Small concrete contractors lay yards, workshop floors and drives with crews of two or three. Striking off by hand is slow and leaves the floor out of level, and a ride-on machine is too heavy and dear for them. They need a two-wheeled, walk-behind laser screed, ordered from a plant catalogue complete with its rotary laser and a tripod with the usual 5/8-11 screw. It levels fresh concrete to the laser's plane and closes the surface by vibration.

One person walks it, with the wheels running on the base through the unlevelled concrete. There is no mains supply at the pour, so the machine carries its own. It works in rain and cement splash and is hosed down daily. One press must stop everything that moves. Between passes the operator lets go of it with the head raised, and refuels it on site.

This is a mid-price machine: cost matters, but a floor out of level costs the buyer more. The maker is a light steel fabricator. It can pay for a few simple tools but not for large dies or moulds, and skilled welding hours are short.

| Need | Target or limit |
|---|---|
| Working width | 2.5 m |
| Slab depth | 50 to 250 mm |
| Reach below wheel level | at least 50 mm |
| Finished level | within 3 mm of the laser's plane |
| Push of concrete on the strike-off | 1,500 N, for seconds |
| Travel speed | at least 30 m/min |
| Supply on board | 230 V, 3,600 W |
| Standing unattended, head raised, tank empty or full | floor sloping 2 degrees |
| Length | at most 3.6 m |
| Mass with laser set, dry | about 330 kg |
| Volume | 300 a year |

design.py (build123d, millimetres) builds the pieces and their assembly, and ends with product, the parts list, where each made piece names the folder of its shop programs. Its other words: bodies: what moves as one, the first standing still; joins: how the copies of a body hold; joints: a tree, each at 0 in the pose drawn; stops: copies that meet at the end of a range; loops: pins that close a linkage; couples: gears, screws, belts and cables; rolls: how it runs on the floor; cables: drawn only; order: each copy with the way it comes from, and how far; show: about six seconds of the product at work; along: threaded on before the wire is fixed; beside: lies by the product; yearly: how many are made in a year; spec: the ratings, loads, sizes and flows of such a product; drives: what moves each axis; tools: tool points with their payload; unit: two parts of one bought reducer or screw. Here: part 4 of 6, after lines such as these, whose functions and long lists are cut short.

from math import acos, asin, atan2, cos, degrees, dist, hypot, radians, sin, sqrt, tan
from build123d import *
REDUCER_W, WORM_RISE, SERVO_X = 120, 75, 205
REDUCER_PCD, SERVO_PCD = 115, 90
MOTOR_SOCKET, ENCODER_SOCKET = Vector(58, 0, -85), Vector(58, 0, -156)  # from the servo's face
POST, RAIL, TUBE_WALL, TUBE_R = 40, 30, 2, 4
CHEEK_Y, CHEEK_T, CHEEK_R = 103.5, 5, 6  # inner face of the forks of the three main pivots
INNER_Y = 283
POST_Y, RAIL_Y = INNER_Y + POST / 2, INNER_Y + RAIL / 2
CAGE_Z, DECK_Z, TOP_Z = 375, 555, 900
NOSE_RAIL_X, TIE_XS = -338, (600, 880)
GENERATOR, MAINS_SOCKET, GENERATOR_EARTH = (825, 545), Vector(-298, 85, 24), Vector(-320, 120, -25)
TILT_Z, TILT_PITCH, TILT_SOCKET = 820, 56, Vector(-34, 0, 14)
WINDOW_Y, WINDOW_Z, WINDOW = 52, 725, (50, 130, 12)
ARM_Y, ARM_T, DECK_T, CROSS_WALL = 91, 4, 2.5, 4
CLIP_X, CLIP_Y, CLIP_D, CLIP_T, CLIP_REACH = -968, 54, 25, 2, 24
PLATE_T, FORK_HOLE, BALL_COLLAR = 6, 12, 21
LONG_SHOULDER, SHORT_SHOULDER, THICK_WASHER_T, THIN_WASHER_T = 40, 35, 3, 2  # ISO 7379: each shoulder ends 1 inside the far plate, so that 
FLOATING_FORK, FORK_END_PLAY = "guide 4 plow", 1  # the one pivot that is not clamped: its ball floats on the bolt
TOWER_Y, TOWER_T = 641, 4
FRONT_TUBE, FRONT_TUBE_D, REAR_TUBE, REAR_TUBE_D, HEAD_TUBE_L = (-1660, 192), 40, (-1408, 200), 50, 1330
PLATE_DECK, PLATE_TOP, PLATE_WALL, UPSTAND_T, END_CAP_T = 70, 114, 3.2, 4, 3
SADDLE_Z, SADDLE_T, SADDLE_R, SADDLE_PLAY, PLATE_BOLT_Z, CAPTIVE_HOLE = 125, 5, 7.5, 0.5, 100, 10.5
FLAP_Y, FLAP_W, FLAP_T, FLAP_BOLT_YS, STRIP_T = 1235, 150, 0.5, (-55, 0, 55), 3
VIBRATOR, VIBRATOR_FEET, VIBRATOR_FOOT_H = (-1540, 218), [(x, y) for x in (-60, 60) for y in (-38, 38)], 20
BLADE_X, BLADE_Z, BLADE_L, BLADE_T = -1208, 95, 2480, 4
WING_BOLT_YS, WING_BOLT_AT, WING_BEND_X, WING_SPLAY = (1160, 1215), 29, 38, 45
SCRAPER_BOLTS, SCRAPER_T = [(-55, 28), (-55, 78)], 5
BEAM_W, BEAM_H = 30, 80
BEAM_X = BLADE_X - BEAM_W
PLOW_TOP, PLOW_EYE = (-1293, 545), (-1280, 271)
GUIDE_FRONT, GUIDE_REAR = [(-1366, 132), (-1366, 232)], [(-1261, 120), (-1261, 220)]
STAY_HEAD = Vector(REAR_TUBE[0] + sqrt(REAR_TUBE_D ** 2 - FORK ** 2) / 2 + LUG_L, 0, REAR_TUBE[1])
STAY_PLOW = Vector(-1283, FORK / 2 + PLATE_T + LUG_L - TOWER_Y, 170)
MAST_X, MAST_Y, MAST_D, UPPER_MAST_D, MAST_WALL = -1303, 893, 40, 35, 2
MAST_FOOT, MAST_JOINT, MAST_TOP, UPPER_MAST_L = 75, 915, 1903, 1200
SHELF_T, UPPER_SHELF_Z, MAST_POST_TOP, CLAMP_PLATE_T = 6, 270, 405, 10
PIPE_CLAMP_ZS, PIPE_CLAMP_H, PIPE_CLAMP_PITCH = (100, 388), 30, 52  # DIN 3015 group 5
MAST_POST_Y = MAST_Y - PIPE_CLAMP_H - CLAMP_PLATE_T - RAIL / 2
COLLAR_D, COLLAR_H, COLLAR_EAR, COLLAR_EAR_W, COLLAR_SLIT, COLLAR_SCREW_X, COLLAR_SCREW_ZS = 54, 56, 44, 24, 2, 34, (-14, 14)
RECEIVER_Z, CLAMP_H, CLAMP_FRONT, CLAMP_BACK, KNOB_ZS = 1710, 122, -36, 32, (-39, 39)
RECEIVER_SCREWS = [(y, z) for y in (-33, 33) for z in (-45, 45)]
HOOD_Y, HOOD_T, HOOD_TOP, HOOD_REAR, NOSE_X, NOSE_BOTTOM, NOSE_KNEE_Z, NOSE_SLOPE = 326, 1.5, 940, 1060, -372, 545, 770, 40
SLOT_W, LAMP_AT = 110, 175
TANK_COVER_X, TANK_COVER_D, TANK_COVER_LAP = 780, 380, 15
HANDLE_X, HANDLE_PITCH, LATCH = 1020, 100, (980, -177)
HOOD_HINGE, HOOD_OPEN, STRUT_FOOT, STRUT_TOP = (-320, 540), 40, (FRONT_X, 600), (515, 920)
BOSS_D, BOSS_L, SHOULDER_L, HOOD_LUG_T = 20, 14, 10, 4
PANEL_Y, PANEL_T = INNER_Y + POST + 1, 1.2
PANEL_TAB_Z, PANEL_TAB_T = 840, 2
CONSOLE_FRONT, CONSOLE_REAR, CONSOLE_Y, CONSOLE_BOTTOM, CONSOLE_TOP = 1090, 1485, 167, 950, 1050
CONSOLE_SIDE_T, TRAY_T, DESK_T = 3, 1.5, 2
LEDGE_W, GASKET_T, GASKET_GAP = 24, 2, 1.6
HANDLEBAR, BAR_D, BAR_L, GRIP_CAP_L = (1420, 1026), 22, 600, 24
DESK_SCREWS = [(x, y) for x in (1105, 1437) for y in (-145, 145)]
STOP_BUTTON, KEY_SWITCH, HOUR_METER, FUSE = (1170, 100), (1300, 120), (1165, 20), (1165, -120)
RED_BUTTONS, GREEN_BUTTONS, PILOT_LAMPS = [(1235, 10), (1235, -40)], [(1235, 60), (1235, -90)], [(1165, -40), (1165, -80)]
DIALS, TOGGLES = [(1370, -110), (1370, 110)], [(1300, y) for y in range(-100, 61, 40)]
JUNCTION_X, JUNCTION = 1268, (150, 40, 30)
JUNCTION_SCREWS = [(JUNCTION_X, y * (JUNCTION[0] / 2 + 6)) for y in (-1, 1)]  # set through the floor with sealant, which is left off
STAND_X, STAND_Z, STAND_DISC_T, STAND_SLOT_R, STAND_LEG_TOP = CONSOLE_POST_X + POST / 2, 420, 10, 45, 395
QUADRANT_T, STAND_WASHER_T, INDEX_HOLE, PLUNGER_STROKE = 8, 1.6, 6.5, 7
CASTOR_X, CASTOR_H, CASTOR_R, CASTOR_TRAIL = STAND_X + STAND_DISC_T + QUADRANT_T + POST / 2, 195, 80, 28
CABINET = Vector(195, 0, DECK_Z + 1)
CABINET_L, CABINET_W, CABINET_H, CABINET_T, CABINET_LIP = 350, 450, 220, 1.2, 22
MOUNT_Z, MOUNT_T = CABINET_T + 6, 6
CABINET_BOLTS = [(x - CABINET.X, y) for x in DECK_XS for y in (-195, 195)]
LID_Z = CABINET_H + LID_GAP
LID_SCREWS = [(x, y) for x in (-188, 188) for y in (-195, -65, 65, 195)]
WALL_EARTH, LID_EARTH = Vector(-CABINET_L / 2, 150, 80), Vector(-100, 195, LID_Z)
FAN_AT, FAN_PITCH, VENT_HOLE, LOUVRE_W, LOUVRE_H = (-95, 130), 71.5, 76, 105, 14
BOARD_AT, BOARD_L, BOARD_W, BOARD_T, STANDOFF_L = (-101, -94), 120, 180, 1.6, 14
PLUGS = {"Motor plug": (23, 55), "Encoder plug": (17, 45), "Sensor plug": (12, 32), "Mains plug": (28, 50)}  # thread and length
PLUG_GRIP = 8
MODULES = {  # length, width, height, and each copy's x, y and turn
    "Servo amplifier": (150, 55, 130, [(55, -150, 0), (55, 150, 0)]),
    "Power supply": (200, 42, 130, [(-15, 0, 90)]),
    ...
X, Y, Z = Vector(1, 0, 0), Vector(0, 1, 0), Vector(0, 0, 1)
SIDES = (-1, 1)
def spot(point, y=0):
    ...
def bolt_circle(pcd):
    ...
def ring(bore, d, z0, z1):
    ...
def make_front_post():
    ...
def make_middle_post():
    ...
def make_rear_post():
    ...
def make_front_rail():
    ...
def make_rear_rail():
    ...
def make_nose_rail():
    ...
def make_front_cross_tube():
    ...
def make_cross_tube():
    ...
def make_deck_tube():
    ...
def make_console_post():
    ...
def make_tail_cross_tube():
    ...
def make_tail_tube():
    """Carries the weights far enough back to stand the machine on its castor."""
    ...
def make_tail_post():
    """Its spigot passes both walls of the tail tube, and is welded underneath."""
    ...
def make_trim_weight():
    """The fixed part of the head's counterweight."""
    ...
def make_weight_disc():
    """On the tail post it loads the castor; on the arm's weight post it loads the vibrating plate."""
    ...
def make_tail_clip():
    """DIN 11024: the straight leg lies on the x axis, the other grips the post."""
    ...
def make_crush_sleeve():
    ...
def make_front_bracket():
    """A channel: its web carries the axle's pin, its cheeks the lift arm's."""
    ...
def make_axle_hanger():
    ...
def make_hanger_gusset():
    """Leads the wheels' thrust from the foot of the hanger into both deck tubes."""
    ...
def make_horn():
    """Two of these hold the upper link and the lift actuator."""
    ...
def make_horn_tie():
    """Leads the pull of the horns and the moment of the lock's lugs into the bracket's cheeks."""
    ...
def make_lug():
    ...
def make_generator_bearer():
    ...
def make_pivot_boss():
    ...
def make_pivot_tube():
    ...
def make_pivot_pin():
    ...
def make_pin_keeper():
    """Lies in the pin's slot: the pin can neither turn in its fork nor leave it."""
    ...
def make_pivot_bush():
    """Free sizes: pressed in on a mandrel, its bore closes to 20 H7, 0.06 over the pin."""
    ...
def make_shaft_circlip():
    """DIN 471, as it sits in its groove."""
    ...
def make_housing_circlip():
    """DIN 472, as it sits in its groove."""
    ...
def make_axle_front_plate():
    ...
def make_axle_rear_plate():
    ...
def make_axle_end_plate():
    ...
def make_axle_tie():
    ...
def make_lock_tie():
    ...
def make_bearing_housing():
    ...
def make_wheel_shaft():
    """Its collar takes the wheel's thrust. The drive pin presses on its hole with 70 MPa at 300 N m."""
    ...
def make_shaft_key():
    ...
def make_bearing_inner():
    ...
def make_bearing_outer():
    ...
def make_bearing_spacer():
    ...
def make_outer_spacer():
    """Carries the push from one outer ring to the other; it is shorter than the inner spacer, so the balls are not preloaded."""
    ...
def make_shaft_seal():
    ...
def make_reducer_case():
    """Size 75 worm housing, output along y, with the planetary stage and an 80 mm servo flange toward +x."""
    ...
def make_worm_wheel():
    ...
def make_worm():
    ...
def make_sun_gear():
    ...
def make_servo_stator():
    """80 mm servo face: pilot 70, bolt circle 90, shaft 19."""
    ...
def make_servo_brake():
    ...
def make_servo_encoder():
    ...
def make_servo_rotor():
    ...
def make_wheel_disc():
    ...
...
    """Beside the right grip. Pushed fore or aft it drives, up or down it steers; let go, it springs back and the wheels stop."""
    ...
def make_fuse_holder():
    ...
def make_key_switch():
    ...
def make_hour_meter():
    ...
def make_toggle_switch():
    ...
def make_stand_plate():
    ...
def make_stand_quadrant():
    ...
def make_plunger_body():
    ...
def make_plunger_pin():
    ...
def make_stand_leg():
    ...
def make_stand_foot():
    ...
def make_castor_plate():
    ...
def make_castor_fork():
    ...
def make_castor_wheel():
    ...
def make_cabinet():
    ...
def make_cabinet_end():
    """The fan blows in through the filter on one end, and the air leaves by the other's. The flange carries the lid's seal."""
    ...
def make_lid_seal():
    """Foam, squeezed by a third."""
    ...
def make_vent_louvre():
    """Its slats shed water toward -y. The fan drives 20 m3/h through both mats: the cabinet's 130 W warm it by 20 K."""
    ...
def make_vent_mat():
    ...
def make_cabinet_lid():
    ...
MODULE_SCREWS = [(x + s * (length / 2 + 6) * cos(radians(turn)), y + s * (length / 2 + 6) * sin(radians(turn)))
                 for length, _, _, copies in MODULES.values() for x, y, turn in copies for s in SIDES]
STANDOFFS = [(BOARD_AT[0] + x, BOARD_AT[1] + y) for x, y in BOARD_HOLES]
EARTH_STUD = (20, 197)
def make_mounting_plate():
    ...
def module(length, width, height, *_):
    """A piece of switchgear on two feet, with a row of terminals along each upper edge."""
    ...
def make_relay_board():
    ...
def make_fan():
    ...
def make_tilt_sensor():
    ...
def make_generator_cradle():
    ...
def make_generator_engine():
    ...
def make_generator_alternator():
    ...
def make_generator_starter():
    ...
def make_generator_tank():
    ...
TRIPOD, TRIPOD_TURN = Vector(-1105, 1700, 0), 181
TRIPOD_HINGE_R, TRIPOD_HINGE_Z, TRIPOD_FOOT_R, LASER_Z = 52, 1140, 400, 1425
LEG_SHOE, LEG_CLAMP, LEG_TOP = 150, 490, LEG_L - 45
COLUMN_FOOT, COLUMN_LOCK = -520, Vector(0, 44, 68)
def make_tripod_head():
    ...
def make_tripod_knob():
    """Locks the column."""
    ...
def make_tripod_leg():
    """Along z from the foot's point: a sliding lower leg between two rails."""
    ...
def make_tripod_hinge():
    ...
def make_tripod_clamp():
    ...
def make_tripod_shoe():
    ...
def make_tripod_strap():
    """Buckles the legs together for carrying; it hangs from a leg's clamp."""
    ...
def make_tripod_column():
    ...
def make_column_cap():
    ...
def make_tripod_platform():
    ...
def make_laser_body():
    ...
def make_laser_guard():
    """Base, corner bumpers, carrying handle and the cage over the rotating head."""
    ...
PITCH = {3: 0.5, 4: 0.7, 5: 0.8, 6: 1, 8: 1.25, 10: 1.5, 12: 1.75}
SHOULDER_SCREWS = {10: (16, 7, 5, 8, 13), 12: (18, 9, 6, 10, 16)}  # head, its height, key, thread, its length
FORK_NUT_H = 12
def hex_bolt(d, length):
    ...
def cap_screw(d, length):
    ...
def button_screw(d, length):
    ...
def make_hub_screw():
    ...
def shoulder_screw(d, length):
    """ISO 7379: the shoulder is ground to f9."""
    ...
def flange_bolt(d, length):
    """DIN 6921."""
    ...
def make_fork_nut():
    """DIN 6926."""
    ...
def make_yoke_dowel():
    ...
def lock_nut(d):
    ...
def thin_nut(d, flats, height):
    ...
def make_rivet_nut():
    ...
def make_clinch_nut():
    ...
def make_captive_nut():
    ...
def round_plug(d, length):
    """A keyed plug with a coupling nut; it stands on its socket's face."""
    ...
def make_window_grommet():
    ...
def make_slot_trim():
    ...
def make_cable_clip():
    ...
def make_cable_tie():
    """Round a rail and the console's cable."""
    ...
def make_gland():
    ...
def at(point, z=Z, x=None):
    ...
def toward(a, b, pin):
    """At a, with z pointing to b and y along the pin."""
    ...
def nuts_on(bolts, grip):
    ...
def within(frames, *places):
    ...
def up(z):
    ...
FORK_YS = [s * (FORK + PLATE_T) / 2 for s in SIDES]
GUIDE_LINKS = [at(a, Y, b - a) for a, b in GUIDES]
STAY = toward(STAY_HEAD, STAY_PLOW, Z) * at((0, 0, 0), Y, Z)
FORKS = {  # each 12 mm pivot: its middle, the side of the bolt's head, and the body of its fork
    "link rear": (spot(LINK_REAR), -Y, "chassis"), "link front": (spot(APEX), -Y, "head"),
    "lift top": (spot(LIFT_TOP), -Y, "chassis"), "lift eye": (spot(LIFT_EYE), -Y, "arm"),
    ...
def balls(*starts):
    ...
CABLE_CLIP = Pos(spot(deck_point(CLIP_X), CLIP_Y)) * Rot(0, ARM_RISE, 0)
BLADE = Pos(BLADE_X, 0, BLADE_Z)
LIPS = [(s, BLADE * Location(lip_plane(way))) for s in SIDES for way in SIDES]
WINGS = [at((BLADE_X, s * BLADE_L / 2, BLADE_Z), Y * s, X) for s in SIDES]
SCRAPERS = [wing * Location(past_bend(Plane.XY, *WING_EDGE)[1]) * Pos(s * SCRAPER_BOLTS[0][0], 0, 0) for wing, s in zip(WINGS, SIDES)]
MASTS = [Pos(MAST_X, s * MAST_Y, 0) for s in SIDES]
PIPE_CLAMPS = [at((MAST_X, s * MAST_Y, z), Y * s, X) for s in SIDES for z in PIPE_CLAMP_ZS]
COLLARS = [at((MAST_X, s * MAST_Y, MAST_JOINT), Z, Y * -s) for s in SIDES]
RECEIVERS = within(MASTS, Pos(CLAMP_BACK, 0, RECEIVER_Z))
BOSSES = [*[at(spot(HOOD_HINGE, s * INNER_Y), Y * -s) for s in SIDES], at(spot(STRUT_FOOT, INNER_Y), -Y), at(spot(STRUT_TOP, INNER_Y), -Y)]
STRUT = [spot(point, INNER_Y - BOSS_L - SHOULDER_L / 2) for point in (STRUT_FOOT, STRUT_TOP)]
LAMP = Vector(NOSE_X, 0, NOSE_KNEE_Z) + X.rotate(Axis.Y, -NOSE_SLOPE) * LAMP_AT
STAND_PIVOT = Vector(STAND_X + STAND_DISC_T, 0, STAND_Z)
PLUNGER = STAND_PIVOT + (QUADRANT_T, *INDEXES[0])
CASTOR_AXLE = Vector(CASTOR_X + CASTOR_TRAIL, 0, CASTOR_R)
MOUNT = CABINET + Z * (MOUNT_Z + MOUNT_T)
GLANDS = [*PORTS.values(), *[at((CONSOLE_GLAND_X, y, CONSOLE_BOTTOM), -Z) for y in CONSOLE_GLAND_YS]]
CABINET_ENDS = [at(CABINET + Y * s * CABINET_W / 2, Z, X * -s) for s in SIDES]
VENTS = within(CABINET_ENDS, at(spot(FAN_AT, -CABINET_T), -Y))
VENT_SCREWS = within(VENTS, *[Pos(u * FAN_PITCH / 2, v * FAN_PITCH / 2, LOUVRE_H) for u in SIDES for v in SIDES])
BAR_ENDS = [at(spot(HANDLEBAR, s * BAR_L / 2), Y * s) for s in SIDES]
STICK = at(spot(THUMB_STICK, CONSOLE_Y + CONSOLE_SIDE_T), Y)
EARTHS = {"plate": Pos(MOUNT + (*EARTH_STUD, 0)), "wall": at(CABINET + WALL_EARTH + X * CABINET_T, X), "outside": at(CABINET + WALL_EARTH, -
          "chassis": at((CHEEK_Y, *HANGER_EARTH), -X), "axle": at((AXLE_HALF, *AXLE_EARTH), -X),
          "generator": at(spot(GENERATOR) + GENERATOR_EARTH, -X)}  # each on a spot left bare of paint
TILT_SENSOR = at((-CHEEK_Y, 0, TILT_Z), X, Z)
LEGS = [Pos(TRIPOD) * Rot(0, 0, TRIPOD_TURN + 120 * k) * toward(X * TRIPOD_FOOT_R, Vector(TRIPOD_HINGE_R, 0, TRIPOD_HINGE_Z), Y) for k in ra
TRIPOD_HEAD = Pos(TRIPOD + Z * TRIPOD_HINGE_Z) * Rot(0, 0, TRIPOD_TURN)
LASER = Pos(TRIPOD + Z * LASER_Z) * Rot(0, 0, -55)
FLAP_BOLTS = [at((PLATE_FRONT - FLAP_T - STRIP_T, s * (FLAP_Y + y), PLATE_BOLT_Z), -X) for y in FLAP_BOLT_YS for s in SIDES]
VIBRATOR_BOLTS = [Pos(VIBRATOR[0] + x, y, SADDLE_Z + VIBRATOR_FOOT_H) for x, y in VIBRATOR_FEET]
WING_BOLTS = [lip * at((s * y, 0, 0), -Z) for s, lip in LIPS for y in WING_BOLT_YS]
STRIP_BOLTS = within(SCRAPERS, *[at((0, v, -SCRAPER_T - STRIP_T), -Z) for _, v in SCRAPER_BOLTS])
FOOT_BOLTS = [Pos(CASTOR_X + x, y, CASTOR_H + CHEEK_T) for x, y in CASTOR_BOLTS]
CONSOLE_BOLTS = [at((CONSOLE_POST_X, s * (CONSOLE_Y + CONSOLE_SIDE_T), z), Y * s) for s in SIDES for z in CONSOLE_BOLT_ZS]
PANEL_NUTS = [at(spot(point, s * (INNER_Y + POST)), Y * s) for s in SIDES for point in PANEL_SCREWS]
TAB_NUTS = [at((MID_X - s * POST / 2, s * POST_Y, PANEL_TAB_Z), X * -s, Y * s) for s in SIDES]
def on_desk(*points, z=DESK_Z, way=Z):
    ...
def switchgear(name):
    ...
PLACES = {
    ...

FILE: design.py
    "Flap nut": nuts_on(FLAP_BOLTS[:4], STRIP_T + FLAP_T + UPSTAND_T) + nuts_on(FLAP_BOLTS[4:], STRIP_T + FLAP_T),
    "Vibrator case": [Pos(spot(VIBRATOR))],
    "Vibrator cover": [at(spot(VIBRATOR, s * 55), Y * s) for s in SIDES],
    "Vibrator rotor": [Pos(spot(VIBRATOR))],
    "Eccentric stack": [at(spot(VIBRATOR, s * 68), Y * s, Z) for s in SIDES],
    "Vibrator bolt": VIBRATOR_BOLTS,
    "Vibrator nut": nuts_on(VIBRATOR_BOLTS, VIBRATOR_FOOT_H + SADDLE_T),
    "Plow blade": [BLADE],
    "Plow beam": [at((BLADE_X - BEAM_W / 2, 1 - BLADE_L / 2, BLADE_Z), Y, Z)],
    "Plow wing": WINGS,
    "Wing tab": [lip * Pos(s * sum(WING_BOLT_YS) / 2, 0, BLADE_T) for s, lip in LIPS],
    "Wing bolt": WING_BOLTS,
    "Wing nut": nuts_on(WING_BOLTS, 2 * BLADE_T),
    "Scraper": SCRAPERS,
    "Scraper strip": within(SCRAPERS, up(-SCRAPER_T)),
    "Scraper bolt": STRIP_BOLTS,
    "Scraper nut": nuts_on(STRIP_BOLTS, STRIP_T + SCRAPER_T + BLADE_T),
    "Plow hanger": [Pos(spot(PLOW_EYE, s * TOWER_Y + y)) for s in SIDES for y in FORK_YS],
    "Guide link": GUIDE_LINKS,
    "Cross stay": [STAY],
    "Joint ring": within(GUIDE_LINKS, Pos(), Pos(dist(GUIDE_FRONT[0], GUIDE_REAR[0]), 0, 0)) + within([STAY], Pos(), Pos((STAY_PLOW - STAY_HEAD).length, 0, 0)),
    "Joint ball": balls("guide", "stay"),
    "Short joint ball": [at(*FORKS[FLOATING_FORK][:2])],
    "Mast gusset": [at((BEAM_X - SHELF_T / 2, s * MAST_POST_Y, MAST_FOOT), Z, X * s) for s in SIDES],
    "Lower shelf": [at((MAST_X, s * MAST_POST_Y, MAST_FOOT - SHELF_T / 2), Z * s, X) for s in SIDES],
    "Upper shelf": [at((MAST_X, s * MAST_POST_Y, UPPER_SHELF_Z), Z * s, X) for s in SIDES],
    "Mast post": [Pos(MAST_X, s * MAST_POST_Y, MAST_FOOT) for s in SIDES],
    "Mast web": [Pos(MAST_X, s * MAST_POST_Y, MAST_FOOT) for s in SIDES],
    "Stay lug": within([at(STAY_PLOW, Z, Y)], *map(up, FORK_YS)),
    "Clamp plate": within(PIPE_CLAMPS, up(-PIPE_CLAMP_H)),
    "Pipe clamp half": within(PIPE_CLAMPS, Rot(180, 0, 0), Pos()),
    "Pipe clamp cover": within(PIPE_CLAMPS, up(PIPE_CLAMP_H)),
    "Pipe clamp bolt": within(PIPE_CLAMPS, *[Pos(s * PIPE_CLAMP_PITCH / 2, 0, PIPE_CLAMP_H + 3) for s in SIDES]),
    "Lower mast": within(MASTS, up(MAST_FOOT)),
    "Upper mast": within(MASTS, up(MAST_TOP)),
    "Mast plug": within(MASTS, up(MAST_TOP)),
    "Mast collar": COLLARS,
    "Collar screw": within(COLLARS, *[at((COLLAR_SCREW_X, COLLAR_EAR_W / 2 - 1, z), Y) for z in COLLAR_SCREW_ZS]),
    "Receiver clamp": within(MASTS, up(RECEIVER_Z)),
    "Clamp knob": within(MASTS, *[at((-UPPER_MAST_D / 2 - 60, 0, RECEIVER_Z + z), -X) for z in KNOB_ZS]),
    "Receiver body": RECEIVERS,
    "Receiver window": RECEIVERS,
    "Receiver plug": within(RECEIVERS, Pos(RECEIVER_SOCKET, 0, WINDOW_LOW - RECEIVER_CAP_H)),
    "Receiver cap screw": within(RECEIVERS, *[at((0, s * 15, face + way * 42), -X) for face, way in RECEIVER_ENDS for s in SIDES]),
    "Receiver screw": within(RECEIVERS, *[at((-6, y, z), -X) for y, z in RECEIVER_SCREWS]),
    "Hood": [Pos(HOOD_REAR, 0, HOOD_TOP)],
    "Tank cover": [Pos(TANK_COVER_X, 0, HOOD_TOP)],
    "Hood trim": [Pos(HOOD_REAR, 0, HOOD_TOP)],
    "Brow corner": [at(spot(BROW, s * SKIN_Y), Y * s, Z.rotate(Axis.Y, -NOSE_BENDS[0] / 2)) for s in SIDES],
    "Chin corner": [at(spot(CHIN, s * SKIN_Y), Y * s, Z.rotate(Axis.Y, NOSE_BENDS[1] / 2 - 90)) for s in SIDES],
    "Hinge lug": [Pos(spot(HOOD_HINGE, s * (INNER_Y - BOSS_L - HOOD_LUG_T / 2 - 0.2))) for s in SIDES],
    "Strut lug": [Pos(spot(STRUT_TOP, INNER_Y))],
    "Shoulder screw": within(BOSSES, up(BOSS_L + SHOULDER_L)) + [at(STAND_PIVOT + (SHOULDER_L, 0, z), X) for z in (0, STAND_SLOT_R)],
    "Stand washer": [at(STAND_PIVOT + (QUADRANT_T + 0.2, 0, z), X) for z in (0, STAND_SLOT_R)],
    "Strut tube": [toward(*STRUT, Y)],
    "Strut rod": [toward(*STRUT, Y) * up(STRUT_L)],
    "Hood handle": [Pos(HANDLE_X, 0, HOOD_TOP)],
    "Handle screw": [at((HANDLE_X, s * HANDLE_PITCH / 2, HOOD_TOP - HOOD_T), -Z) for s in SIDES],
    "Latch body": [Pos(*LATCH, HOOD_TOP)],
    "Latch spindle": [Pos(*LATCH, HOOD_TOP)],
    "Latch tongue": [Pos(*LATCH, HOOD_TOP - LATCH_DROP)],
    "Lamp body": [at(LAMP, LAMP_WAY)],
    "Lamp lens": [at(LAMP, LAMP_WAY)],
    "Lamp nut": [at(LAMP - LAMP_WAY * HOOD_T, -LAMP_WAY)],
    "Side panel": [Pos(0, s * (PANEL_Y + PANEL_T / 2), DECK_Z) for s in SIDES],
    "Edge trim": [Pos(0, s * (PANEL_Y + PANEL_T / 2), DECK_Z) for s in SIDES],
    "Rivet nut": PANEL_NUTS + [Pos(CABINET + (x, y, -1)) for x, y in CABINET_BOLTS] + TAB_NUTS,
    "Panel tab": within(TAB_NUTS, up(1)),
    "Panel screw": within(PANEL_NUTS, up(1 + PANEL_T)) + within(TAB_NUTS, up(1 + PANEL_TAB_T)),
    "Console side": [Pos(spot(CONSOLE_DATUM, -CONSOLE_Y - CONSOLE_SIDE_T / 2))],
    "Right console side": [Pos(spot(CONSOLE_DATUM, CONSOLE_Y + CONSOLE_SIDE_T / 2))],
    "Console tray": [Pos(spot(CONSOLE_DATUM))],
    "Console ledge": [Pos(spot(CONSOLE_DATUM, s * (CONSOLE_Y - LEDGE_W / 2))) for s in SIDES],
    "Desk gasket": [Pos(spot(CONSOLE_DATUM)) * up(GASKET_GAP - GASKET_T)],
    "Console desk": [Pos(spot(CONSOLE_DATUM)) * up(GASKET_GAP)],
    "Handlebar": [at(spot(HANDLEBAR), Y)],
    "Grip": BAR_ENDS,
    "Grip cap": BAR_ENDS,
    "Console bolt": CONSOLE_BOLTS,
    "Console nut": nuts_on(CONSOLE_BOLTS, CONSOLE_SIDE_T + POST),
    "Clinch nut": on_desk(*DESK_SCREWS, z=CONSOLE_TOP - TRAY_T, way=-Z) + [at(CABINET + (x, y, CABINET_H - CABINET_T), -Z) for x, y in LID_SCREWS],
    "Cover screw": on_desk(*DESK_SCREWS) + [Pos(CABINET + (x, y, LID_Z + CABINET_T)) for x, y in LID_SCREWS],
    "Stop button": on_desk(STOP_BUTTON),
    "Red button": on_desk(*RED_BUTTONS),
    "Green button": on_desk(*GREEN_BUTTONS),
    "Pilot lamp": on_desk(*PILOT_LAMPS),
    "Dial": on_desk(*DIALS),
    "Key switch": on_desk(KEY_SWITCH),
    "Hour meter": on_desk(HOUR_METER),
    "Fuse holder": on_desk(FUSE),
    "Thumb stick": [STICK],
    "Toggle switch": on_desk(*TOGGLES, z=CONSOLE_TOP),
    "Panel nut": on_desk(*LARGE_CONTROLS, z=CONSOLE_TOP, way=-Z) + nuts_on([STICK], CONSOLE_SIDE_T) + [at((*LATCH, HOOD_TOP - HOOD_T), -Z)],
    "Small panel nut": on_desk(*TOGGLES) + on_desk(FUSE, z=CONSOLE_TOP, way=-Z),
    "Junction block": [Pos(JUNCTION_X, 0, CONSOLE_BOTTOM + TRAY_T) * Rot(0, 0, 90)],
    "Junction screw": on_desk(*JUNCTION_SCREWS, z=CONSOLE_BOTTOM + TRAY_T + 2),
    "Junction nut": on_desk(*JUNCTION_SCREWS, z=CONSOLE_BOTTOM, way=-Z),
    "Stand quadrant": [Pos(STAND_PIVOT)],
    "Stand leg": [Pos(CASTOR_X, 0, CASTOR_H + CHEEK_T)],
    "Stand foot": [Pos(CASTOR_X, 0, CASTOR_H)],
    "Plunger body": [at(PLUNGER, X)],
    "Plunger pin": [at(PLUNGER, X)],
    "Castor plate": [Pos(CASTOR_X, 0, CASTOR_H)],
    "Castor fork": [Pos(CASTOR_X, 0, CASTOR_H)],
    "Castor wheel": [at(CASTOR_AXLE, Y, Z)],
    "Castor bolt": FOOT_BOLTS,
    "Castor nut": nuts_on(FOOT_BOLTS, CHEEK_T + 4),
    "Cabinet": [Pos(CABINET)],
    "Cabinet end": CABINET_ENDS,
    "Cabinet lid": [Pos(CABINET + Z * LID_Z)],
    "Lid seal": [Pos(CABINET + Z * LID_Z)],
    "Mounting plate": [Pos(CABINET + Z * MOUNT_Z)],
    "Spacer": [Pos(CABINET + (x, y, CABINET_T)) for x, y in CABINET_BOLTS],
    "Cabinet bolt": [Pos(MOUNT + (x, y, 0)) for x, y in CABINET_BOLTS],
    "Servo amplifier": switchgear("Servo amplifier"),
    "Power supply": switchgear("Power supply"),
    "Control supply": switchgear("Control supply"),
    "Controller": switchgear("Controller"),
    "Laser controller": switchgear("Laser controller"),
    "Mains filter": switchgear("Mains filter"),
    "Breaker": switchgear("Breaker"),
    "Contactor": switchgear("Contactor"),
    "Terminal strip": switchgear("Terminal strip"),
    "Module screw": [Pos(MOUNT + (x, y, 2)) for x, y in MODULE_SCREWS + [EARTH_STUD]],
    "Earth terminal": list(EARTHS.values()),
    "Earth bolt": [EARTHS["outside"] * up(2), Pos(CABINET + LID_EARTH + Z * CABINET_T)],
    "Earth nut": [EARTHS[name] * up(2) for name in ("wall", "lid")],
    "Earth screw": [EARTHS[name] * up(2) for name in ("chassis", "axle", "generator")],
    "Window grommet": [Pos(-CHEEK_Y - CHEEK_T / 2, s * WINDOW_Y, WINDOW_Z) for s in SIDES],
    "Slot trim": [at((NOSE_X + HOOD_T / 2, s * SLOT_W / 2, NOSE_BOTTOM + 10), Z, X * s) for s in SIDES],
    "Cable clip": [CABLE_CLIP],
    "Clip screw": [CABLE_CLIP * Pos(0, -CLIP_REACH, CLIP_T)],
    "Clip nut": nuts_on([CABLE_CLIP * Pos(0, -CLIP_REACH, 0)], DECK_T),
    "Cable tie": [Pos(x, RAIL_Y, TOP_Z - RAIL / 2) for x in TIE_XS],
    "Relay board": [Pos(CABINET + (*BOARD_AT, MOUNT_Z + STANDOFF_L))],
    "Standoff": [Pos(CABINET + (x, y, MOUNT_Z)) for x, y in STANDOFFS],
    "Board screw": [Pos(CABINET + (x, y, MOUNT_Z + STANDOFF_L + BOARD_T)) for x, y in STANDOFFS],
    "Fan": [at(CABINET + spot(FAN_AT, -CABINET_W / 2), Y)],
    "Vent louvre": VENTS,
    "Vent mat": VENTS,
    "Fan screw": VENT_SCREWS,
    "Vent nut": nuts_on(VENT_SCREWS[4:], LOUVRE_H + CABINET_T),
    "Gland": GLANDS,
    "Gland nut": nuts_on(GLANDS[:-2], CABINET_T) + nuts_on(GLANDS[-2:], TRAY_T),
    "Tilt sensor": [TILT_SENSOR],
    "Sensor screw": within([TILT_SENSOR], *[Pos(0, s * TILT_PITCH / 2, 2) for s in SIDES]),
    "Sensor plug": [TILT_SENSOR * at(TILT_SOCKET, -X)],
    "Mains plug": [Pos(spot(GENERATOR) + MAINS_SOCKET)],
    "Generator cradle": [Pos(spot(GENERATOR))],
    "Generator engine": [Pos(spot(GENERATOR))],
    "Generator alternator": [Pos(spot(GENERATOR))],
    "Generator starter": [at(spot(GENERATOR, -205), -Y)],
    "Generator tank": [Pos(spot(GENERATOR))],
    "Tripod head": [TRIPOD_HEAD],
    "Tripod knob": [TRIPOD_HEAD * at(COLUMN_LOCK, Y)],
    "Tripod strap": [LEGS[2] * up(LEG_CLAMP)],
    "Column cap": [TRIPOD_HEAD * up(COLUMN_FOOT)],
    "Tripod leg": LEGS,
    "Tripod hinge": within(LEGS, up(LEG_TOP)),
    "Tripod clamp": within(LEGS, up(LEG_CLAMP)),
    "Tripod shoe": LEGS,
    "Tripod column": [Pos(TRIPOD + Z * TRIPOD_HINGE_Z)],
    "Tripod platform": [LASER],
    "Laser body": [LASER],
    "Laser guard": [LASER],
}


def placed(piece, name):
    return [place * piece for place in PLACES[name]]


if __name__ == "__main__":
    assembly = Compound(children=[
        *placed(make_front_post(), "Front post"),  # Front post
        *placed(make_middle_post(), "Middle post"),  # Middle post
        *placed(make_rear_post(), "Rear post"),  # Rear post
        *placed(make_front_rail(), "Front rail"),  # Front rail
        *placed(make_rear_rail(), "Rear rail"),  # Rear rail
        *placed(make_nose_rail(), "Nose rail"),  # Nose rail
        *placed(make_front_cross_tube(), "Front cross tube"),  # Front cross tube
        *placed(make_cross_tube(), "Cross tube"),  # Cross tube
        *placed(make_deck_tube(), "Deck tube"),  # Deck tube
        *placed(make_console_post(), "Console post"),  # Console post
        *placed(make_tail_cross_tube(), "Tail cross tube"),  # Tail cross tube
        *placed(make_tail_tube(), "Tail tube"),  # Tail tube
        *placed(make_tail_post(), "Tail post"),  # Tail post
        *placed(make_front_bracket(), "Front bracket"),  # Front bracket
        *placed(make_axle_hanger(), "Axle hanger"),  # Axle hanger
        *placed(make_hanger_gusset(), "Hanger gusset"),  # Hanger gusset
        *placed(make_horn(), "Horn"),  # Horn
        *placed(make_horn_tie(), "Horn tie"),  # Horn tie
        *placed(make_crush_sleeve(), "Crush sleeve"),  # Crush sleeve
        *placed(make_lug(), "Lug"),  # Lug
        *placed(make_generator_bearer(), "Generator bearer"),  # Generator bearer
        *placed(make_pivot_boss(), "Pivot boss"),  # Pivot boss
        *placed(make_stand_plate(), "Stand plate"),  # Stand plate
        *placed(make_trim_weight(), "Trim weight"),  # Trim weight
        *placed(hex_bolt(8, 120), "Weight bolt"),  # Weight bolt
        *placed(lock_nut(8), "Weight nut"),  # Weight nut
        *placed(make_weight_disc(), "Weight disc"),  # Weight disc
        *placed(make_tail_clip(), "Tail clip"),  # Tail clip
        *placed(make_pivot_tube(), "Pivot tube"),  # Pivot tube
        *placed(make_pivot_pin(), "Pivot pin"),  # Pivot pin
        *placed(make_pivot_bush(), "Pivot bush"),  # Pivot bush
        *placed(make_pin_keeper(), "Pin keeper"),  # Pin keeper
        *placed(cap_screw(6, 10), "Keeper screw"),  # Keeper screw
        *placed(make_axle_front_plate(), "Axle front plate"),  # Axle front plate
        *placed(make_axle_rear_plate(), "Axle rear plate"),  # Axle rear plate
        *placed(make_axle_end_plate(), "Axle end plate"),  # Axle end plate
        *placed(make_lock_tie(), "Lock tie"),  # Lock tie
        *placed(make_axle_tie(), "Axle tie"),  # Axle tie
        *placed(make_bearing_housing(), "Bearing housing"),  # Bearing housing
        *placed(make_wheel_shaft(), "Wheel shaft"),  # Wheel shaft
        *placed(make_shaft_key(), "Shaft key"),  # Shaft key
        *placed(make_bearing_inner(), "Bearing inner"),  # Bearing inner
        *placed(make_bearing_outer(), "Bearing outer"),  # Bearing outer
        *placed(make_housing_circlip(), "Housing circlip"),  # Housing circlip
        *placed(make_bearing_spacer(), "Bearing spacer"),  # Bearing spacer
        *placed(make_outer_spacer(), "Outer spacer"),  # Outer spacer
        *placed(make_shaft_circlip(), "Shaft circlip"),  # Shaft circlip
        *placed(make_shaft_seal(), "Shaft seal"),  # Shaft seal
        *placed(make_reducer_case(), "Reducer case"),  # Reducer case
        *placed(make_worm_wheel(), "Worm wheel"),  # Worm wheel
        *placed(make_worm(), "Worm"),  # Worm
        *placed(make_sun_gear(), "Sun gear"),  # Sun gear
        *placed(cap_screw(8, 30), "Reducer screw"),  # Reducer screw
        *placed(make_servo_stator(), "Servo stator"),  # Servo stator
        *placed(make_servo_brake(), "Servo brake"),  # Servo brake
        *placed(make_servo_encoder(), "Servo encoder"),  # Servo encoder
        *placed(make_servo_rotor(), "Servo rotor"),  # Servo rotor
        *placed(cap_screw(6, 20), "Servo screw"),  # Servo screw
        *placed(make_wheel_disc(), "Wheel disc"),  # Wheel disc
        *placed(make_rim(), "Rim"),  # Rim
        *placed(make_rim_bead(), "Rim bead"),  # Rim bead
        *placed(make_wheel_hub(), "Wheel hub"),  # Wheel hub
        *placed(make_hub_cap(), "Hub cap"),  # Hub cap
        *placed(make_hub_bush(), "Hub bush"),  # Hub bush
        *placed(make_hub_screw(), "Hub screw"),  # Hub screw
        *placed(make_drive_pin(), "Drive pin"),  # Drive pin
        *placed(make_cotter_ring(), "Cotter ring"),  # Cotter ring
        *placed(make_tyre(), "Tyre"),  # Tyre
        *placed(make_arm_side(), "Arm side"),  # Arm side
        *placed(make_arm_front_deck(), "Arm front deck"),  # Arm front deck

        *placed(make_arm_rear_deck(), "Arm rear deck"),  # Arm rear deck
        *placed(make_arm_belly(), "Arm belly"),  # Arm belly
        *placed(make_arm_cross_tube(), "Arm cross tube"),  # Arm cross tube
        *placed(make_arm_lug(), "Arm lug"),  # Arm lug
        *placed(make_weight_post(), "Weight post"),  # Weight post
        *placed(make_weight_collar(), "Weight collar"),  # Weight collar
        *placed(make_link_tube(), "Link tube"),  # Link tube
        *placed(make_bung(), "Rear bung"),  # Rear bung
        *placed(thin_nut(12, 18, 6), "Rear jam nut"),  # Rear jam nut
        *placed(make_link_rod_end(), "Rear rod end"),  # Rear rod end
        *placed(make_joint_ball(), "Rear rod end ball"),  # Rear rod end ball
        *placed(make_bung(), "Front bung"),  # Front bung
        *placed(thin_nut(12, 18, 6), "Front jam nut"),  # Front jam nut
        *placed(make_link_rod_end(), "Front rod end"),  # Front rod end
        *placed(make_joint_ball(), "Front rod end ball"),  # Front rod end ball
        *placed(actuator_case("lift"), "Lift actuator"),  # Lift actuator
        *placed(actuator_rod("lift"), "Lift rod"),  # Lift rod
        *placed(make_joint_ball(), "Lift eye ball"),  # Lift eye ball
        *placed(actuator_case("lock"), "Lock actuator"),  # Lock actuator
        *placed(actuator_rod("lock"), "Lock rod"),  # Lock rod
        *placed(make_joint_ball(), "Lock eye ball"),  # Lock eye ball
        *placed(actuator_case("plow"), "Plow actuator"),  # Plow actuator
        *placed(actuator_rod("plow"), "Plow rod"),  # Plow rod
        *placed(make_joint_ball(), "Plow eye ball"),  # Plow eye ball
        *placed(shoulder_screw(FORK_HOLE, LONG_SHOULDER), "Fork bolt"),  # Fork bolt
        *placed(ring(13, 24, 0, THICK_WASHER_T), "Fork washer"),  # Fork washer
        *placed(shoulder_screw(FORK_HOLE, SHORT_SHOULDER), "Short fork bolt"),  # Short fork bolt
        *placed(ring(13, 20, 0, THIN_WASHER_T), "Thin fork washer"),  # Thin fork washer
        *placed(make_fork_nut(), "Fork nut"),  # Fork nut
        *placed(make_tower_plate(), "Tower plate"),  # Tower plate
        *placed(make_tower_strap(), "Tower strap"),  # Tower strap
        *placed(make_tower_foot(), "Tower foot"),  # Tower foot
        *placed(make_front_tube(), "Front tube"),  # Front tube
        *placed(make_rear_tube(), "Rear tube"),  # Rear tube
        *placed(tube_plug(FRONT_TUBE_D), "Front tube plug"),  # Front tube plug
        *placed(tube_plug(REAR_TUBE_D), "Rear tube plug"),  # Rear tube plug
        *placed(make_left_a_side(), "Left A side"),  # Left A side
        *placed(make_right_a_side(), "Right A side"),  # Right A side
        *placed(make_a_web(), "A web"),  # A web
        *placed(make_head_yoke(), "Head yoke"),  # Head yoke
        *placed(make_yoke_rib(), "Yoke rib"),  # Yoke rib
        *placed(make_yoke_dowel(), "Yoke dowel"),  # Yoke dowel
        *placed(flange_bolt(10, 30), "Yoke bolt"),  # Yoke bolt
        *placed(lock_nut(10), "Yoke nut"),  # Yoke nut
        *placed(make_vibrating_plate(), "Vibrating plate"),  # Vibrating plate
        *placed(make_plate_end_cap(), "Plate end cap"),  # Plate end cap
        *placed(make_tower_saddle(), "Tower saddle"),  # Tower saddle
        *placed(make_vibrator_saddle(), "Vibrator saddle"),  # Vibrator saddle
        *placed(flange_bolt(8, 20), "Saddle bolt"),  # Saddle bolt
        *placed(make_captive_nut(), "Saddle nut"),  # Saddle nut
        *placed(make_isolator(), "Isolator"),  # Isolator
        *placed(make_captive_nut(), "Isolator nut"),  # Isolator nut
        *placed(cap_screw(8, 12), "Isolator bolt"),  # Isolator bolt
        *placed(make_generator_mount(), "Generator mount"),  # Generator mount
        *placed(hex_bolt(10, 16), "Generator bolt"),  # Generator bolt
        *placed(make_flap(), "Flap"),  # Flap
        *placed(make_flap_strip(), "Flap strip"),  # Flap strip
        *placed(hex_bolt(8, 20), "Flap bolt"),  # Flap bolt
        *placed(lock_nut(8), "Flap nut"),  # Flap nut
        *placed(make_vibrator_case(), "Vibrator case"),  # Vibrator case
        *placed(make_vibrator_cover(), "Vibrator cover"),  # Vibrator cover
        *placed(make_vibrator_rotor(), "Vibrator rotor"),  # Vibrator rotor
        *placed(make_eccentric_stack(), "Eccentric stack"),  # Eccentric stack
        *placed(hex_bolt(8, 35), "Vibrator bolt"),  # Vibrator bolt
        *placed(lock_nut(8), "Vibrator nut"),  # Vibrator nut
        *placed(make_plow_blade(), "Plow blade"),  # Plow blade
        *placed(make_plow_beam(), "Plow beam"),  # Plow beam
        *placed(make_plow_wing(), "Plow wing"),  # Plow wing
        *placed(make_wing_tab(), "Wing tab"),  # Wing tab
        *placed(hex_bolt(8, 20), "Wing bolt"),  # Wing bolt
        *placed(lock_nut(8), "Wing nut"),  # Wing nut
        *placed(make_scraper(), "Scraper"),  # Scraper
        *placed(make_scraper_strip(), "Scraper strip"),  # Scraper strip
        *placed(hex_bolt(8, 25), "Scraper bolt"),  # Scraper bolt
        *placed(lock_nut(8), "Scraper nut"),  # Scraper nut
        *placed(make_plow_hanger(), "Plow hanger"),  # Plow hanger
        *placed(make_guide_link(), "Guide link"),  # Guide link
        *placed(make_cross_stay(), "Cross stay"),  # Cross stay
        *placed(make_joint_ring(), "Joint ring"),  # Joint ring
        *placed(make_joint_ball(), "Joint ball"),  # Joint ball
        *placed(make_short_joint_ball(), "Short joint ball"),  # Short joint ball
        *placed(make_mast_gusset(), "Mast gusset"),  # Mast gusset
        *placed(make_lower_shelf(), "Lower shelf"),  # Lower shelf
        *placed(make_upper_shelf(), "Upper shelf"),  # Upper shelf
        *placed(make_mast_post(), "Mast post"),  # Mast post
        *placed(make_mast_web(), "Mast web"),  # Mast web
        *placed(make_stay_lug(), "Stay lug"),  # Stay lug
        *placed(make_clamp_plate(), "Clamp plate"),  # Clamp plate
        *placed(make_pipe_clamp_half(), "Pipe clamp half"),  # Pipe clamp half
        *placed(make_pipe_clamp_cover(), "Pipe clamp cover"),  # Pipe clamp cover
        *placed(hex_bolt(6, 75), "Pipe clamp bolt"),  # Pipe clamp bolt
        *placed(make_lower_mast(), "Lower mast"),  # Lower mast
        *placed(make_upper_mast(), "Upper mast"),  # Upper mast
        *placed(tube_plug(UPPER_MAST_D), "Mast plug"),  # Mast plug
        *placed(make_mast_collar(), "Mast collar"),  # Mast collar
        *placed(cap_screw(6, 25), "Collar screw"),  # Collar screw
        *placed(make_receiver_clamp(), "Receiver clamp"),  # Receiver clamp
        *placed(star_knob(40, 8, 60), "Clamp knob"),  # Clamp knob
        *placed(make_receiver_body(), "Receiver body"),  # Receiver body
        *placed(make_receiver_window(), "Receiver window"),  # Receiver window
        *placed(make_receiver_plug(), "Receiver plug"),  # Receiver plug
        *placed(make_receiver_cap_screw(), "Receiver cap screw"),  # Receiver cap screw
        *placed(cap_screw(5, 16), "Receiver screw"),  # Receiver screw
        *placed(make_hood(), "Hood"),  # Hood
        *placed(make_tank_cover(), "Tank cover"),  # Tank cover
        *placed(make_hood_trim(), "Hood trim"),  # Hood trim
        *placed(make_brow_corner(), "Brow corner"),  # Brow corner
        *placed(make_chin_corner(), "Chin corner"),  # Chin corner
        *placed(make_hinge_lug(), "Hinge lug"),  # Hinge lug
        *placed(make_strut_lug(), "Strut lug"),  # Strut lug
        *placed(shoulder_screw(10, SHOULDER_L), "Shoulder screw"),  # Shoulder screw
        *placed(ring(10.5, 18, 0, STAND_WASHER_T), "Stand washer"),  # Stand washer
        *placed(make_strut_tube(), "Strut tube"),  # Strut tube
        *placed(make_strut_rod(), "Strut rod"),  # Strut rod
        *placed(make_hood_handle(), "Hood handle"),  # Hood handle
        *placed(button_screw(6, 12), "Handle screw"),  # Handle screw
        *placed(make_latch_body(), "Latch body"),  # Latch body
        *placed(make_latch_spindle(), "Latch spindle"),  # Latch spindle
        *placed(make_latch_tongue(), "Latch tongue"),  # Latch tongue
        *placed(make_lamp_body(), "Lamp body"),  # Lamp body
        *placed(make_lamp_lens(), "Lamp lens"),  # Lamp lens
        *placed(lock_nut(10), "Lamp nut"),  # Lamp nut
        *placed(make_side_panel(), "Side panel"),  # Side panel
        *placed(make_panel_tab(), "Panel tab"),  # Panel tab
        *placed(make_edge_trim(), "Edge trim"),  # Edge trim
        *placed(make_rivet_nut(), "Rivet nut"),  # Rivet nut
        *placed(button_screw(6, 16), "Panel screw"),  # Panel screw
        *placed(make_console_side(), "Console side"),  # Console side
        *placed(make_right_console_side(), "Right console side"),  # Right console side
        *placed(make_console_tray(), "Console tray"),  # Console tray
        *placed(make_console_ledge(), "Console ledge"),  # Console ledge
        *placed(make_desk_gasket(), "Desk gasket"),  # Desk gasket
        *placed(make_console_desk(), "Console desk"),  # Console desk
        *placed(make_handlebar(), "Handlebar"),  # Handlebar
        *placed(make_grip(), "Grip"),  # Grip
        *placed(make_grip_cap(), "Grip cap"),  # Grip cap
        *placed(hex_bolt(8, 55), "Console bolt"),  # Console bolt
        *placed(lock_nut(8), "Console nut"),  # Console nut
        *placed(make_clinch_nut(), "Clinch nut"),  # Clinch nut
        *placed(button_screw(5, 10), "Cover screw"),  # Cover screw
        *placed(make_stop_button(), "Stop button"),  # Stop button
        *placed(make_push_button(), "Red button"),  # Red button
        *placed(make_push_button(), "Green button"),  # Green button
        *placed(make_pilot_lamp(), "Pilot lamp"),  # Pilot lamp
        *placed(make_dial(), "Dial"),  # Dial
        *placed(make_key_switch(), "Key switch"),  # Key switch
        *placed(make_hour_meter(), "Hour meter"),  # Hour meter
        *placed(make_fuse_holder(), "Fuse holder"),  # Fuse holder
        *placed(make_thumb_stick(), "Thumb stick"),  # Thumb stick
        *placed(make_toggle_switch(), "Toggle switch"),  # Toggle switch
        *placed(thin_nut(22, 27, 5), "Panel nut"),  # Panel nut
        *placed(thin_nut(12, 15, 3), "Small panel nut"),  # Small panel nut
        *placed(module(*JUNCTION), "Junction block"),  # Junction block
        *placed(cap_screw(4, 10), "Junction screw"),  # Junction screw
        *placed(lock_nut(4), "Junction nut"),  # Junction nut
        *placed(make_stand_quadrant(), "Stand quadrant"),  # Stand quadrant
        *placed(make_stand_leg(), "Stand leg"),  # Stand leg
        *placed(make_stand_foot(), "Stand foot"),  # Stand foot
        *placed(make_plunger_body(), "Plunger body"),  # Plunger body
        *placed(make_plunger_pin(), "Plunger pin"),  # Plunger pin
        *placed(make_castor_plate(), "Castor plate"),  # Castor plate
        *placed(make_castor_fork(), "Castor fork"),  # Castor fork
        *placed(make_castor_wheel(), "Castor wheel"),  # Castor wheel
        *placed(hex_bolt(8, 20), "Castor bolt"),  # Castor bolt
        *placed(lock_nut(8), "Castor nut"),  # Castor nut
        *placed(make_cabinet(), "Cabinet"),  # Cabinet
        *placed(make_cabinet_end(), "Cabinet end"),  # Cabinet end
        *placed(make_cabinet_lid(), "Cabinet lid"),  # Cabinet lid
        *placed(make_lid_seal(), "Lid seal"),  # Lid seal
        *placed(make_mounting_plate(), "Mounting plate"),  # Mounting plate
        *placed(ring(6.4, 12, 0, MOUNT_Z - CABINET_T), "Spacer"),  # Spacer
        *placed(cap_screw(6, 30), "Cabinet bolt"),  # Cabinet bolt
        *placed(module(*MODULES["Servo amplifier"]), "Servo amplifier"),  # Servo amplifier
        *placed(module(*MODULES["Power supply"]), "Power supply"),  # Power supply
        *placed(module(*MODULES["Control supply"]), "Control supply"),  # Control supply
        *placed(module(*MODULES["Controller"]), "Controller"),  # Controller
        *placed(module(*MODULES["Laser controller"]), "Laser controller"),  # Laser controller
        *placed(module(*MODULES["Mains filter"]), "Mains filter"),  # Mains filter
        *placed(module(*MODULES["Breaker"]), "Breaker"),  # Breaker
        *placed(module(*MODULES["Contactor"]), "Contactor"),  # Contactor
        *placed(module(*MODULES["Terminal strip"]), "Terminal strip"),  # Terminal strip
        *placed(cap_screw(4, 8), "Module screw"),  # Module screw
        *placed(ring(4.3, 12, 0, 2), "Earth terminal"),  # Earth terminal
        *placed(cap_screw(4, 12), "Earth bolt"),  # Earth bolt
        *placed(lock_nut(4), "Earth nut"),  # Earth nut
        *placed(cap_screw(4, 8), "Earth screw"),  # Earth screw
        *placed(make_window_grommet(), "Window grommet"),  # Window grommet
        *placed(make_slot_trim(), "Slot trim"),  # Slot trim
        *placed(make_cable_clip(), "Cable clip"),  # Cable clip
        *placed(hex_bolt(6, 16), "Clip screw"),  # Clip screw
        *placed(lock_nut(6), "Clip nut"),  # Clip nut
        *placed(make_cable_tie(), "Cable tie"),  # Cable tie
        *placed(make_relay_board(), "Relay board"),  # Relay board
        *placed(ring(3, 4.2, 0, STANDOFF_L), "Standoff"),  # Standoff
        *placed(cap_screw(3, 8), "Board screw"),  # Board screw
        *placed(make_fan(), "Fan"),  # Fan
        *placed(make_vent_louvre(), "Vent louvre"),  # Vent louvre
        *placed(make_vent_mat(), "Vent mat"),  # Vent mat
        *placed(cap_screw(4, 25), "Fan screw"),  # Fan screw
        *placed(lock_nut(4), "Vent nut"),  # Vent nut
        *placed(make_gland(), "Gland"),  # Gland
        *placed(thin_nut(16, 19, 4), "Gland nut"),  # Gland nut
        *placed(round_plug(*PLUGS["Motor plug"]), "Motor plug"),  # Motor plug
        *placed(round_plug(*PLUGS["Encoder plug"]), "Encoder plug"),  # Encoder plug
        *placed(round_plug(*PLUGS["Sensor plug"]), "Sensor plug"),  # Sensor plug
        *placed(round_plug(*PLUGS["Mains plug"]), "Mains plug"),  # Mains plug
        *placed(make_tilt_sensor(), "Tilt sensor"),  # Tilt sensor
        *placed(cap_screw(4, 8), "Sensor screw"),  # Sensor screw
        *placed(make_generator_cradle(), "Generator cradle"),  # Generator cradle
        *placed(make_generator_engine(), "Generator engine"),  # Generator engine
        *placed(make_generator_alternator(), "Generator alternator"),  # Generator alternator
        *placed(make_generator_starter(), "Generator starter"),  # Generator starter
        *placed(make_generator_tank(), "Generator tank"),  # Generator tank
        *placed(make_tripod_head(), "Tripod head"),  # Tripod head
        *placed(make_tripod_knob(), "Tripod knob"),  # Tripod knob
        *placed(make_tripod_strap(), "Tripod strap"),  # Tripod strap
        *placed(make_column_cap(), "Column cap"),  # Column cap
        *placed(make_tripod_leg(), "Tripod leg"),  # Tripod leg
        *placed(make_tripod_hinge(), "Tripod hinge"),  # Tripod hinge
        *placed(make_tripod_clamp(), "Tripod clamp"),  # Tripod clamp
        *placed(make_tripod_shoe(), "Tripod shoe"),  # Tripod shoe
        *placed(make_tripod_column(), "Tripod column"),  # Tripod column
        *placed(make_tripod_platform(), "Tripod platform"),  # Tripod platform
        *placed(make_laser_body(), "Laser body"),  # Laser body
        *placed(make_laser_guard(), "Laser guard"),  # Laser guard
    ])


# ---------------------------------------------------------------- The product
def made(name, material, finish):
    return {"folder": name.lower().replace(" ", "_"), "material": material, "finish": finish}


def unit(bought, material, finish, grams, *threads, **more):
    return {"bought": bought, "material": material, "finish": finish, "grams": grams, **({"threads": list(threads)} if threads else {}), **more}


def thread(male, d, a, b, pitch=None, **more):
    """a and b are points, or heights on the piece's z axis."""
    a, b = [[0, 0, p] if isinstance(p, (int, float)) else list(p) for p in (a, b)]
    return {"male": male, "d": d, "pitch": pitch or PITCH[d], "from": a, "to": b, **more}


def shoulder_unit(d, length, finish, grams):
    size, tail = SHOULDER_SCREWS[d][3:]
    return unit(f"shoulder screw ISO 7379 {d} x {length}, M{size}", "steel", finish, grams, thread(True, size, -length, -length - tail))


def socket_thread(plug, face, way):
    return thread(True, PLUGS[plug][0], face - way * (PLUG_GRIP + 2), face, 1)


S235, S355, DC01, ALUMINIUM, PROFILE = "mild steel S235", "structural steel S355", "steel DC01", "aluminium 6061-T6", "aluminium 6063-T6"
BLACK, WHITE, GREY, LIGHT_GREY, ZINC, ORANGE = "black paint", "white paint", "#5a5a5c paint", "light grey paint", "zinc steel", "#e2481e paint"
MADE = [
    (S355, BLACK, ["Front post", "Middle post", "Rear post", "Front rail", "Rear rail", "Nose rail", "Front cross tube", "Cross tube", "Deck tube", "Console post",
                   "Crush sleeve", "Front bracket", "Axle hanger", "Hanger gusset", "Horn", "Horn tie", "Lug", "Generator bearer", "Pivot boss", "Stand plate", "Pivot tube",
                   "Axle front plate", "Axle rear plate", "Axle end plate", "Lock tie", "Axle tie", "Arm side", "Arm front deck", "Arm rear deck", "Arm belly",
                   "Arm cross tube", "Arm lug", "Weight post", "Weight collar", "Link tube", "Tower plate", "Tower strap", "Tower foot", "Front tube", "Rear tube",
                   "Left A side", "Right A side", "A web", "Head yoke", "Yoke rib", "Cross stay", "Hinge lug", "Console side", "Right console side", "Handlebar"]),
    (S235, BLACK, ["Flap strip", "Scraper strip", "Trim weight"]),
    ("hardened shaft steel", "steel", ["Pivot pin"]),
    (S355, "steel", ["Bearing spacer", "Outer spacer"]),
    (S355, ZINC, ["Bearing housing", "Pin keeper", "Guide link", "Stand quadrant", "Stand leg", "Stand foot"]),
    ("alloy steel 42CrMo4", "steel", ["Wheel shaft"]),
    (S355, GREY, ["Wheel disc", "Wheel hub"]),
    (S235, GREY, ["Rim", "Rim bead", "Hub cap"]),
    (PROFILE, BLACK, ["Vibrating plate", "Receiver clamp"]),
    ("aluminium 5052-H32", BLACK, ["Plate end cap", "Tower saddle", "Vibrator saddle", "Plow blade", "Plow wing", "Wing tab"]),
    (ALUMINIUM, BLACK, ["Plow beam", "Plow hanger", "Stay lug", "Mast gusset", "Lower shelf", "Upper shelf", "Mast post", "Mast web", "Clamp plate"]),
    ("stainless steel 304", "stainless steel", ["Flap"]),
    ("rubber NR", "black rubber", ["Scraper"]),
    ("rubber EPDM", "black rubber", ["Desk gasket"]),
    (ALUMINIUM, "aluminium", ["Lower mast", "Upper mast", "Mast collar", "Mounting plate"]),
    (DC01, WHITE, ["Hood", "Tank cover", "Brow corner", "Chin corner", "Side panel", "Panel tab"]),
    (S235, WHITE, ["Strut lug"]),
    (DC01, BLACK, ["Console tray", "Console ledge", "Console desk"]),
    (DC01, LIGHT_GREY, ["Cabinet", "Cabinet end", "Cabinet lid"]),
    ("FR4", "green", ["Relay board"]),
    (S355, BLACK, ["Tail cross tube", "Tail tube", "Tail post"]),
    (S235, BLACK, ["Weight disc"]),
]
REDUCER = "planetary and worm reducer 180:1, size 75, 35 mm hollow shaft, 305 N m"
SERVO = "AC servo motor 230 V 750 W, 2.39 N m, 3000 rpm, with 24 V spring brake and encoder"
HUB_BEARING = "sealed ball bearing 6207-2RS C3, 35 x 72 x 17"
LIFT_RAM = "electric linear actuator 24 V, 6000 N, 12 mm/s, stroke 110, self-locking, with end switches, spherical eyes"
LOCK_RAM = "self-contained hydraulic lock strut, holds 6000 N, stroke 44, freed by a solenoid 24 V 20 W, spherical eyes"
PLOW_RAM = "electric linear actuator 24 V, 1500 N, 25 mm/s, stroke 100, with brake and end switches, spherical eyes, IP66"
JOINT = "spherical plain bearing 12 x 22, with two flanged spacers"
RIGHT_END, LEFT_END = "long-shank rod end M12, right-hand, bore 12", "long-shank rod end M12, left-hand, bore 12"
VIBRATOR_MOTOR = "vibration motor 24 V 80 W, 3000 rpm, 500 N"
RECEIVER = "360 degree machine-control laser receiver 24 V"
GENSET = "petrol generator 230 V 3.6 kW, recoil start, 15 l tank"  # 45 kg dry
CASTOR = "swivel castor 160, top plate 135 x 110"
INDEX_PLUNGER = "spring-loaded index plunger M10, hardened pin 6, stroke 7"
GAS_SPRING = "gas spring with eyes 10/22, 785 long, stroke 350, 400 N"
CAM_LATCH = "quarter-turn wing latch with detent, grip adjustable 60 to 75"
WORK_LAMP = "LED work lamp 24 V 18 W"
VENT_FILTER = "louvred enclosure filter 105 x 105, IP54"
HANDGRIP = "handlebar grip 22 x 125 with end cap"
PIPE_CLAMP = "pipe clamp DIN 3015, 40 mm"
TRIPOD_SET = "elevating aluminium tripod, 5/8-11, with rotary laser 600 rpm"
BOUGHT = {
    "Pivot bush": unit("flanged sintered bronze bush 20 x 25 x 20, flange 30 x 2.5", "sintered bronze", "bronze", 27),
    "Keeper screw": {"bought": "ISO4762 M6x10"},
    "Weight bolt": {"bought": "ISO4017 M8x120"},
    "Weight nut": {"bought": "ISO7040 M8"},
    "Tail clip": unit("R-clip 3.2 mm, for 12 to 16 mm pin, DIN11024, zinc-plated", "spring steel", ZINC, 9, flexible=True),
    "Shaft circlip": unit("shaft circlip DIN 471 35 x 1.5, groove 33 x 1.6", "spring steel", "blackened steel", 4, flexible=True),
    "Shaft key": unit("parallel key DIN6885 A 10 x 8 x 100, steel C45", "steel C45", "steel", 61),
    "Bearing inner": unit(HUB_BEARING, "bearing steel", "steel", 95),
    "Bearing outer": unit(HUB_BEARING, "bearing steel", "steel", 195),
    "Housing circlip": unit("bore circlip DIN 472 72 x 2.5, groove 75 x 2.65", "spring steel", "blackened steel", 20, flexible=True),
    "Shaft seal": unit("rotary shaft seal 45 x 62 x 8, type AS, nbr", "rubber", "black rubber", 20),
    "Reducer case": unit(REDUCER, "aluminium", "#6f86a6 paint", 6200,
                         *[thread(False, 8, (u, s * REDUCER_W / 2, v), (u, s * (REDUCER_W / 2 - 16), v)) for u, v in bolt_circle(REDUCER_PCD) for s in SIDES],
                         *[thread(False, 6, (SERVO_X, u, WORM_RISE + v), (SERVO_X - 16, u, WORM_RISE + v)) for u, v in bolt_circle(SERVO_PCD)]),
    "Worm wheel": unit(REDUCER, "bronze", "bronze", 2700),
    "Worm": unit(REDUCER, "steel", "steel", 1500),
    "Sun gear": unit(REDUCER, "steel", "steel", 350),
    "Reducer screw": {"bought": "ISO4762 M8x30"},
    "Servo stator": unit(SERVO, "aluminium and copper", BLACK, 1900, socket_thread("Motor plug", MOTOR_SOCKET, X)),
    "Servo brake": unit(SERVO, "steel", "aluminium", 700),
    "Servo encoder": unit(SERVO, "PA6", "black plastic", 120, socket_thread("Encoder plug", ENCODER_SOCKET, X)),
    "Servo rotor": unit(SERVO, "steel", "steel", 900),
    "Servo screw": {"bought": "ISO4762 M6x20"},
    "Hub bush": unit("flanged wrapped plain bush 40 x 44 x 26, flange 53 x 2", "steel and PTFE", "bronze", 62),
    "Hub screw": {"bought": "ISO10642 M12x35"},
    "Drive pin": unit("hardened clevis pin 16 x 70, drilled", "alloy steel 42CrMo4", ZINC, 125),
    "Cotter ring": unit("ring cotter 1.5 x 33", "stainless spring steel 301", "stainless steel", 1),
    "Tyre": unit("flat-free cellular rubber tyre 80/100-21, knobby", "rubber", "black rubber", 4000),
    "Rear bung": unit("weld-in tube end M12, right-hand", S235, BLACK, 32, thread(False, 12, 0, 25)),
    "Rear jam nut": unit("thin jam nut M12, right-hand", "steel", ZINC, 8, thread(False, 12, 0, 6)),
    "Rear rod end": unit(RIGHT_END, "steel", ZINC, 150, thread(True, 12, 60, 135)),
    "Rear rod end ball": unit(RIGHT_END, "bearing steel", "chrome", 18),
    "Front bung": unit("weld-in tube end M12, left-hand", S235, BLACK, 32, thread(False, 12, 0, 25, hand="left")),
    "Front jam nut": unit("thin jam nut M12, left-hand", "steel", ZINC, 8, thread(False, 12, 0, 6, hand="left")),
    "Front rod end": unit(LEFT_END, "steel", ZINC, 150, thread(True, 12, 60, 135, hand="left")),
    "Front rod end ball": unit(LEFT_END, "bearing steel", "chrome", 18),
    "Lift actuator": unit(LIFT_RAM, "aluminium", BLACK, 3000),
    "Lift rod": unit(LIFT_RAM, "stainless steel", "chrome", 1100),
    "Lift eye ball": unit(LIFT_RAM, "bearing steel", "chrome", 18),
    "Lock actuator": unit(LOCK_RAM, "aluminium", BLACK, 1500),
    "Lock rod": unit(LOCK_RAM, "stainless steel", "chrome", 450),
    "Lock eye ball": unit(LOCK_RAM, "bearing steel", "chrome", 18),
    "Plow actuator": unit(PLOW_RAM, "aluminium", "aluminium", 950),
    "Plow rod": unit(PLOW_RAM, "stainless steel", "chrome", 300),
    "Plow eye ball": unit(PLOW_RAM, "bearing steel", "chrome", 18),
    "Fork bolt": shoulder_unit(FORK_HOLE, LONG_SHOULDER, ZINC, 60),
    "Fork washer": unit("hardened washer EN 14399-6 13 x 24 x 3", "steel", ZINC, 7),
    "Short fork bolt": shoulder_unit(FORK_HOLE, SHORT_SHOULDER, ZINC, 56),
    "Thin fork washer": unit("washer ISO 7092 13 x 20 x 2", "steel", ZINC, 3),
    "Fork nut": unit("flange lock nut M10, DIN 6926", "steel", ZINC, 13, thread(False, 10, 0, FORK_NUT_H)),
    "Front tube plug": unit("ribbed tube plug 40 x 2", "LDPE", "black plastic", 5, flexible=True),
    "Rear tube plug": unit("ribbed tube plug 50 x 2", "LDPE", "black plastic", 7, flexible=True),
    "Mast plug": unit("ribbed tube plug 35 x 2", "LDPE", "light grey plastic", 4, flexible=True),
    "Yoke dowel": {"bought": "ISO2338 8x18"},
    "Yoke bolt": unit("hex flange bolt M10 x 30, class 8.8, zinc plated, DIN 6921", "steel", ZINC, 34, thread(True, 10, 0, -30)),
    "Yoke nut": {"bought": "ISO7040 M10"},
    "Saddle bolt": unit("hex flange bolt M8 x 20, class 8.8, zinc plated, DIN 6921", "steel", ZINC, 17, thread(True, 8, 0, -20)),
    **{name: unit("self-clinching nut M8", "steel", ZINC, 4, thread(False, 8, -2.2, 5.5)) for name in ("Saddle nut", "Isolator nut")},
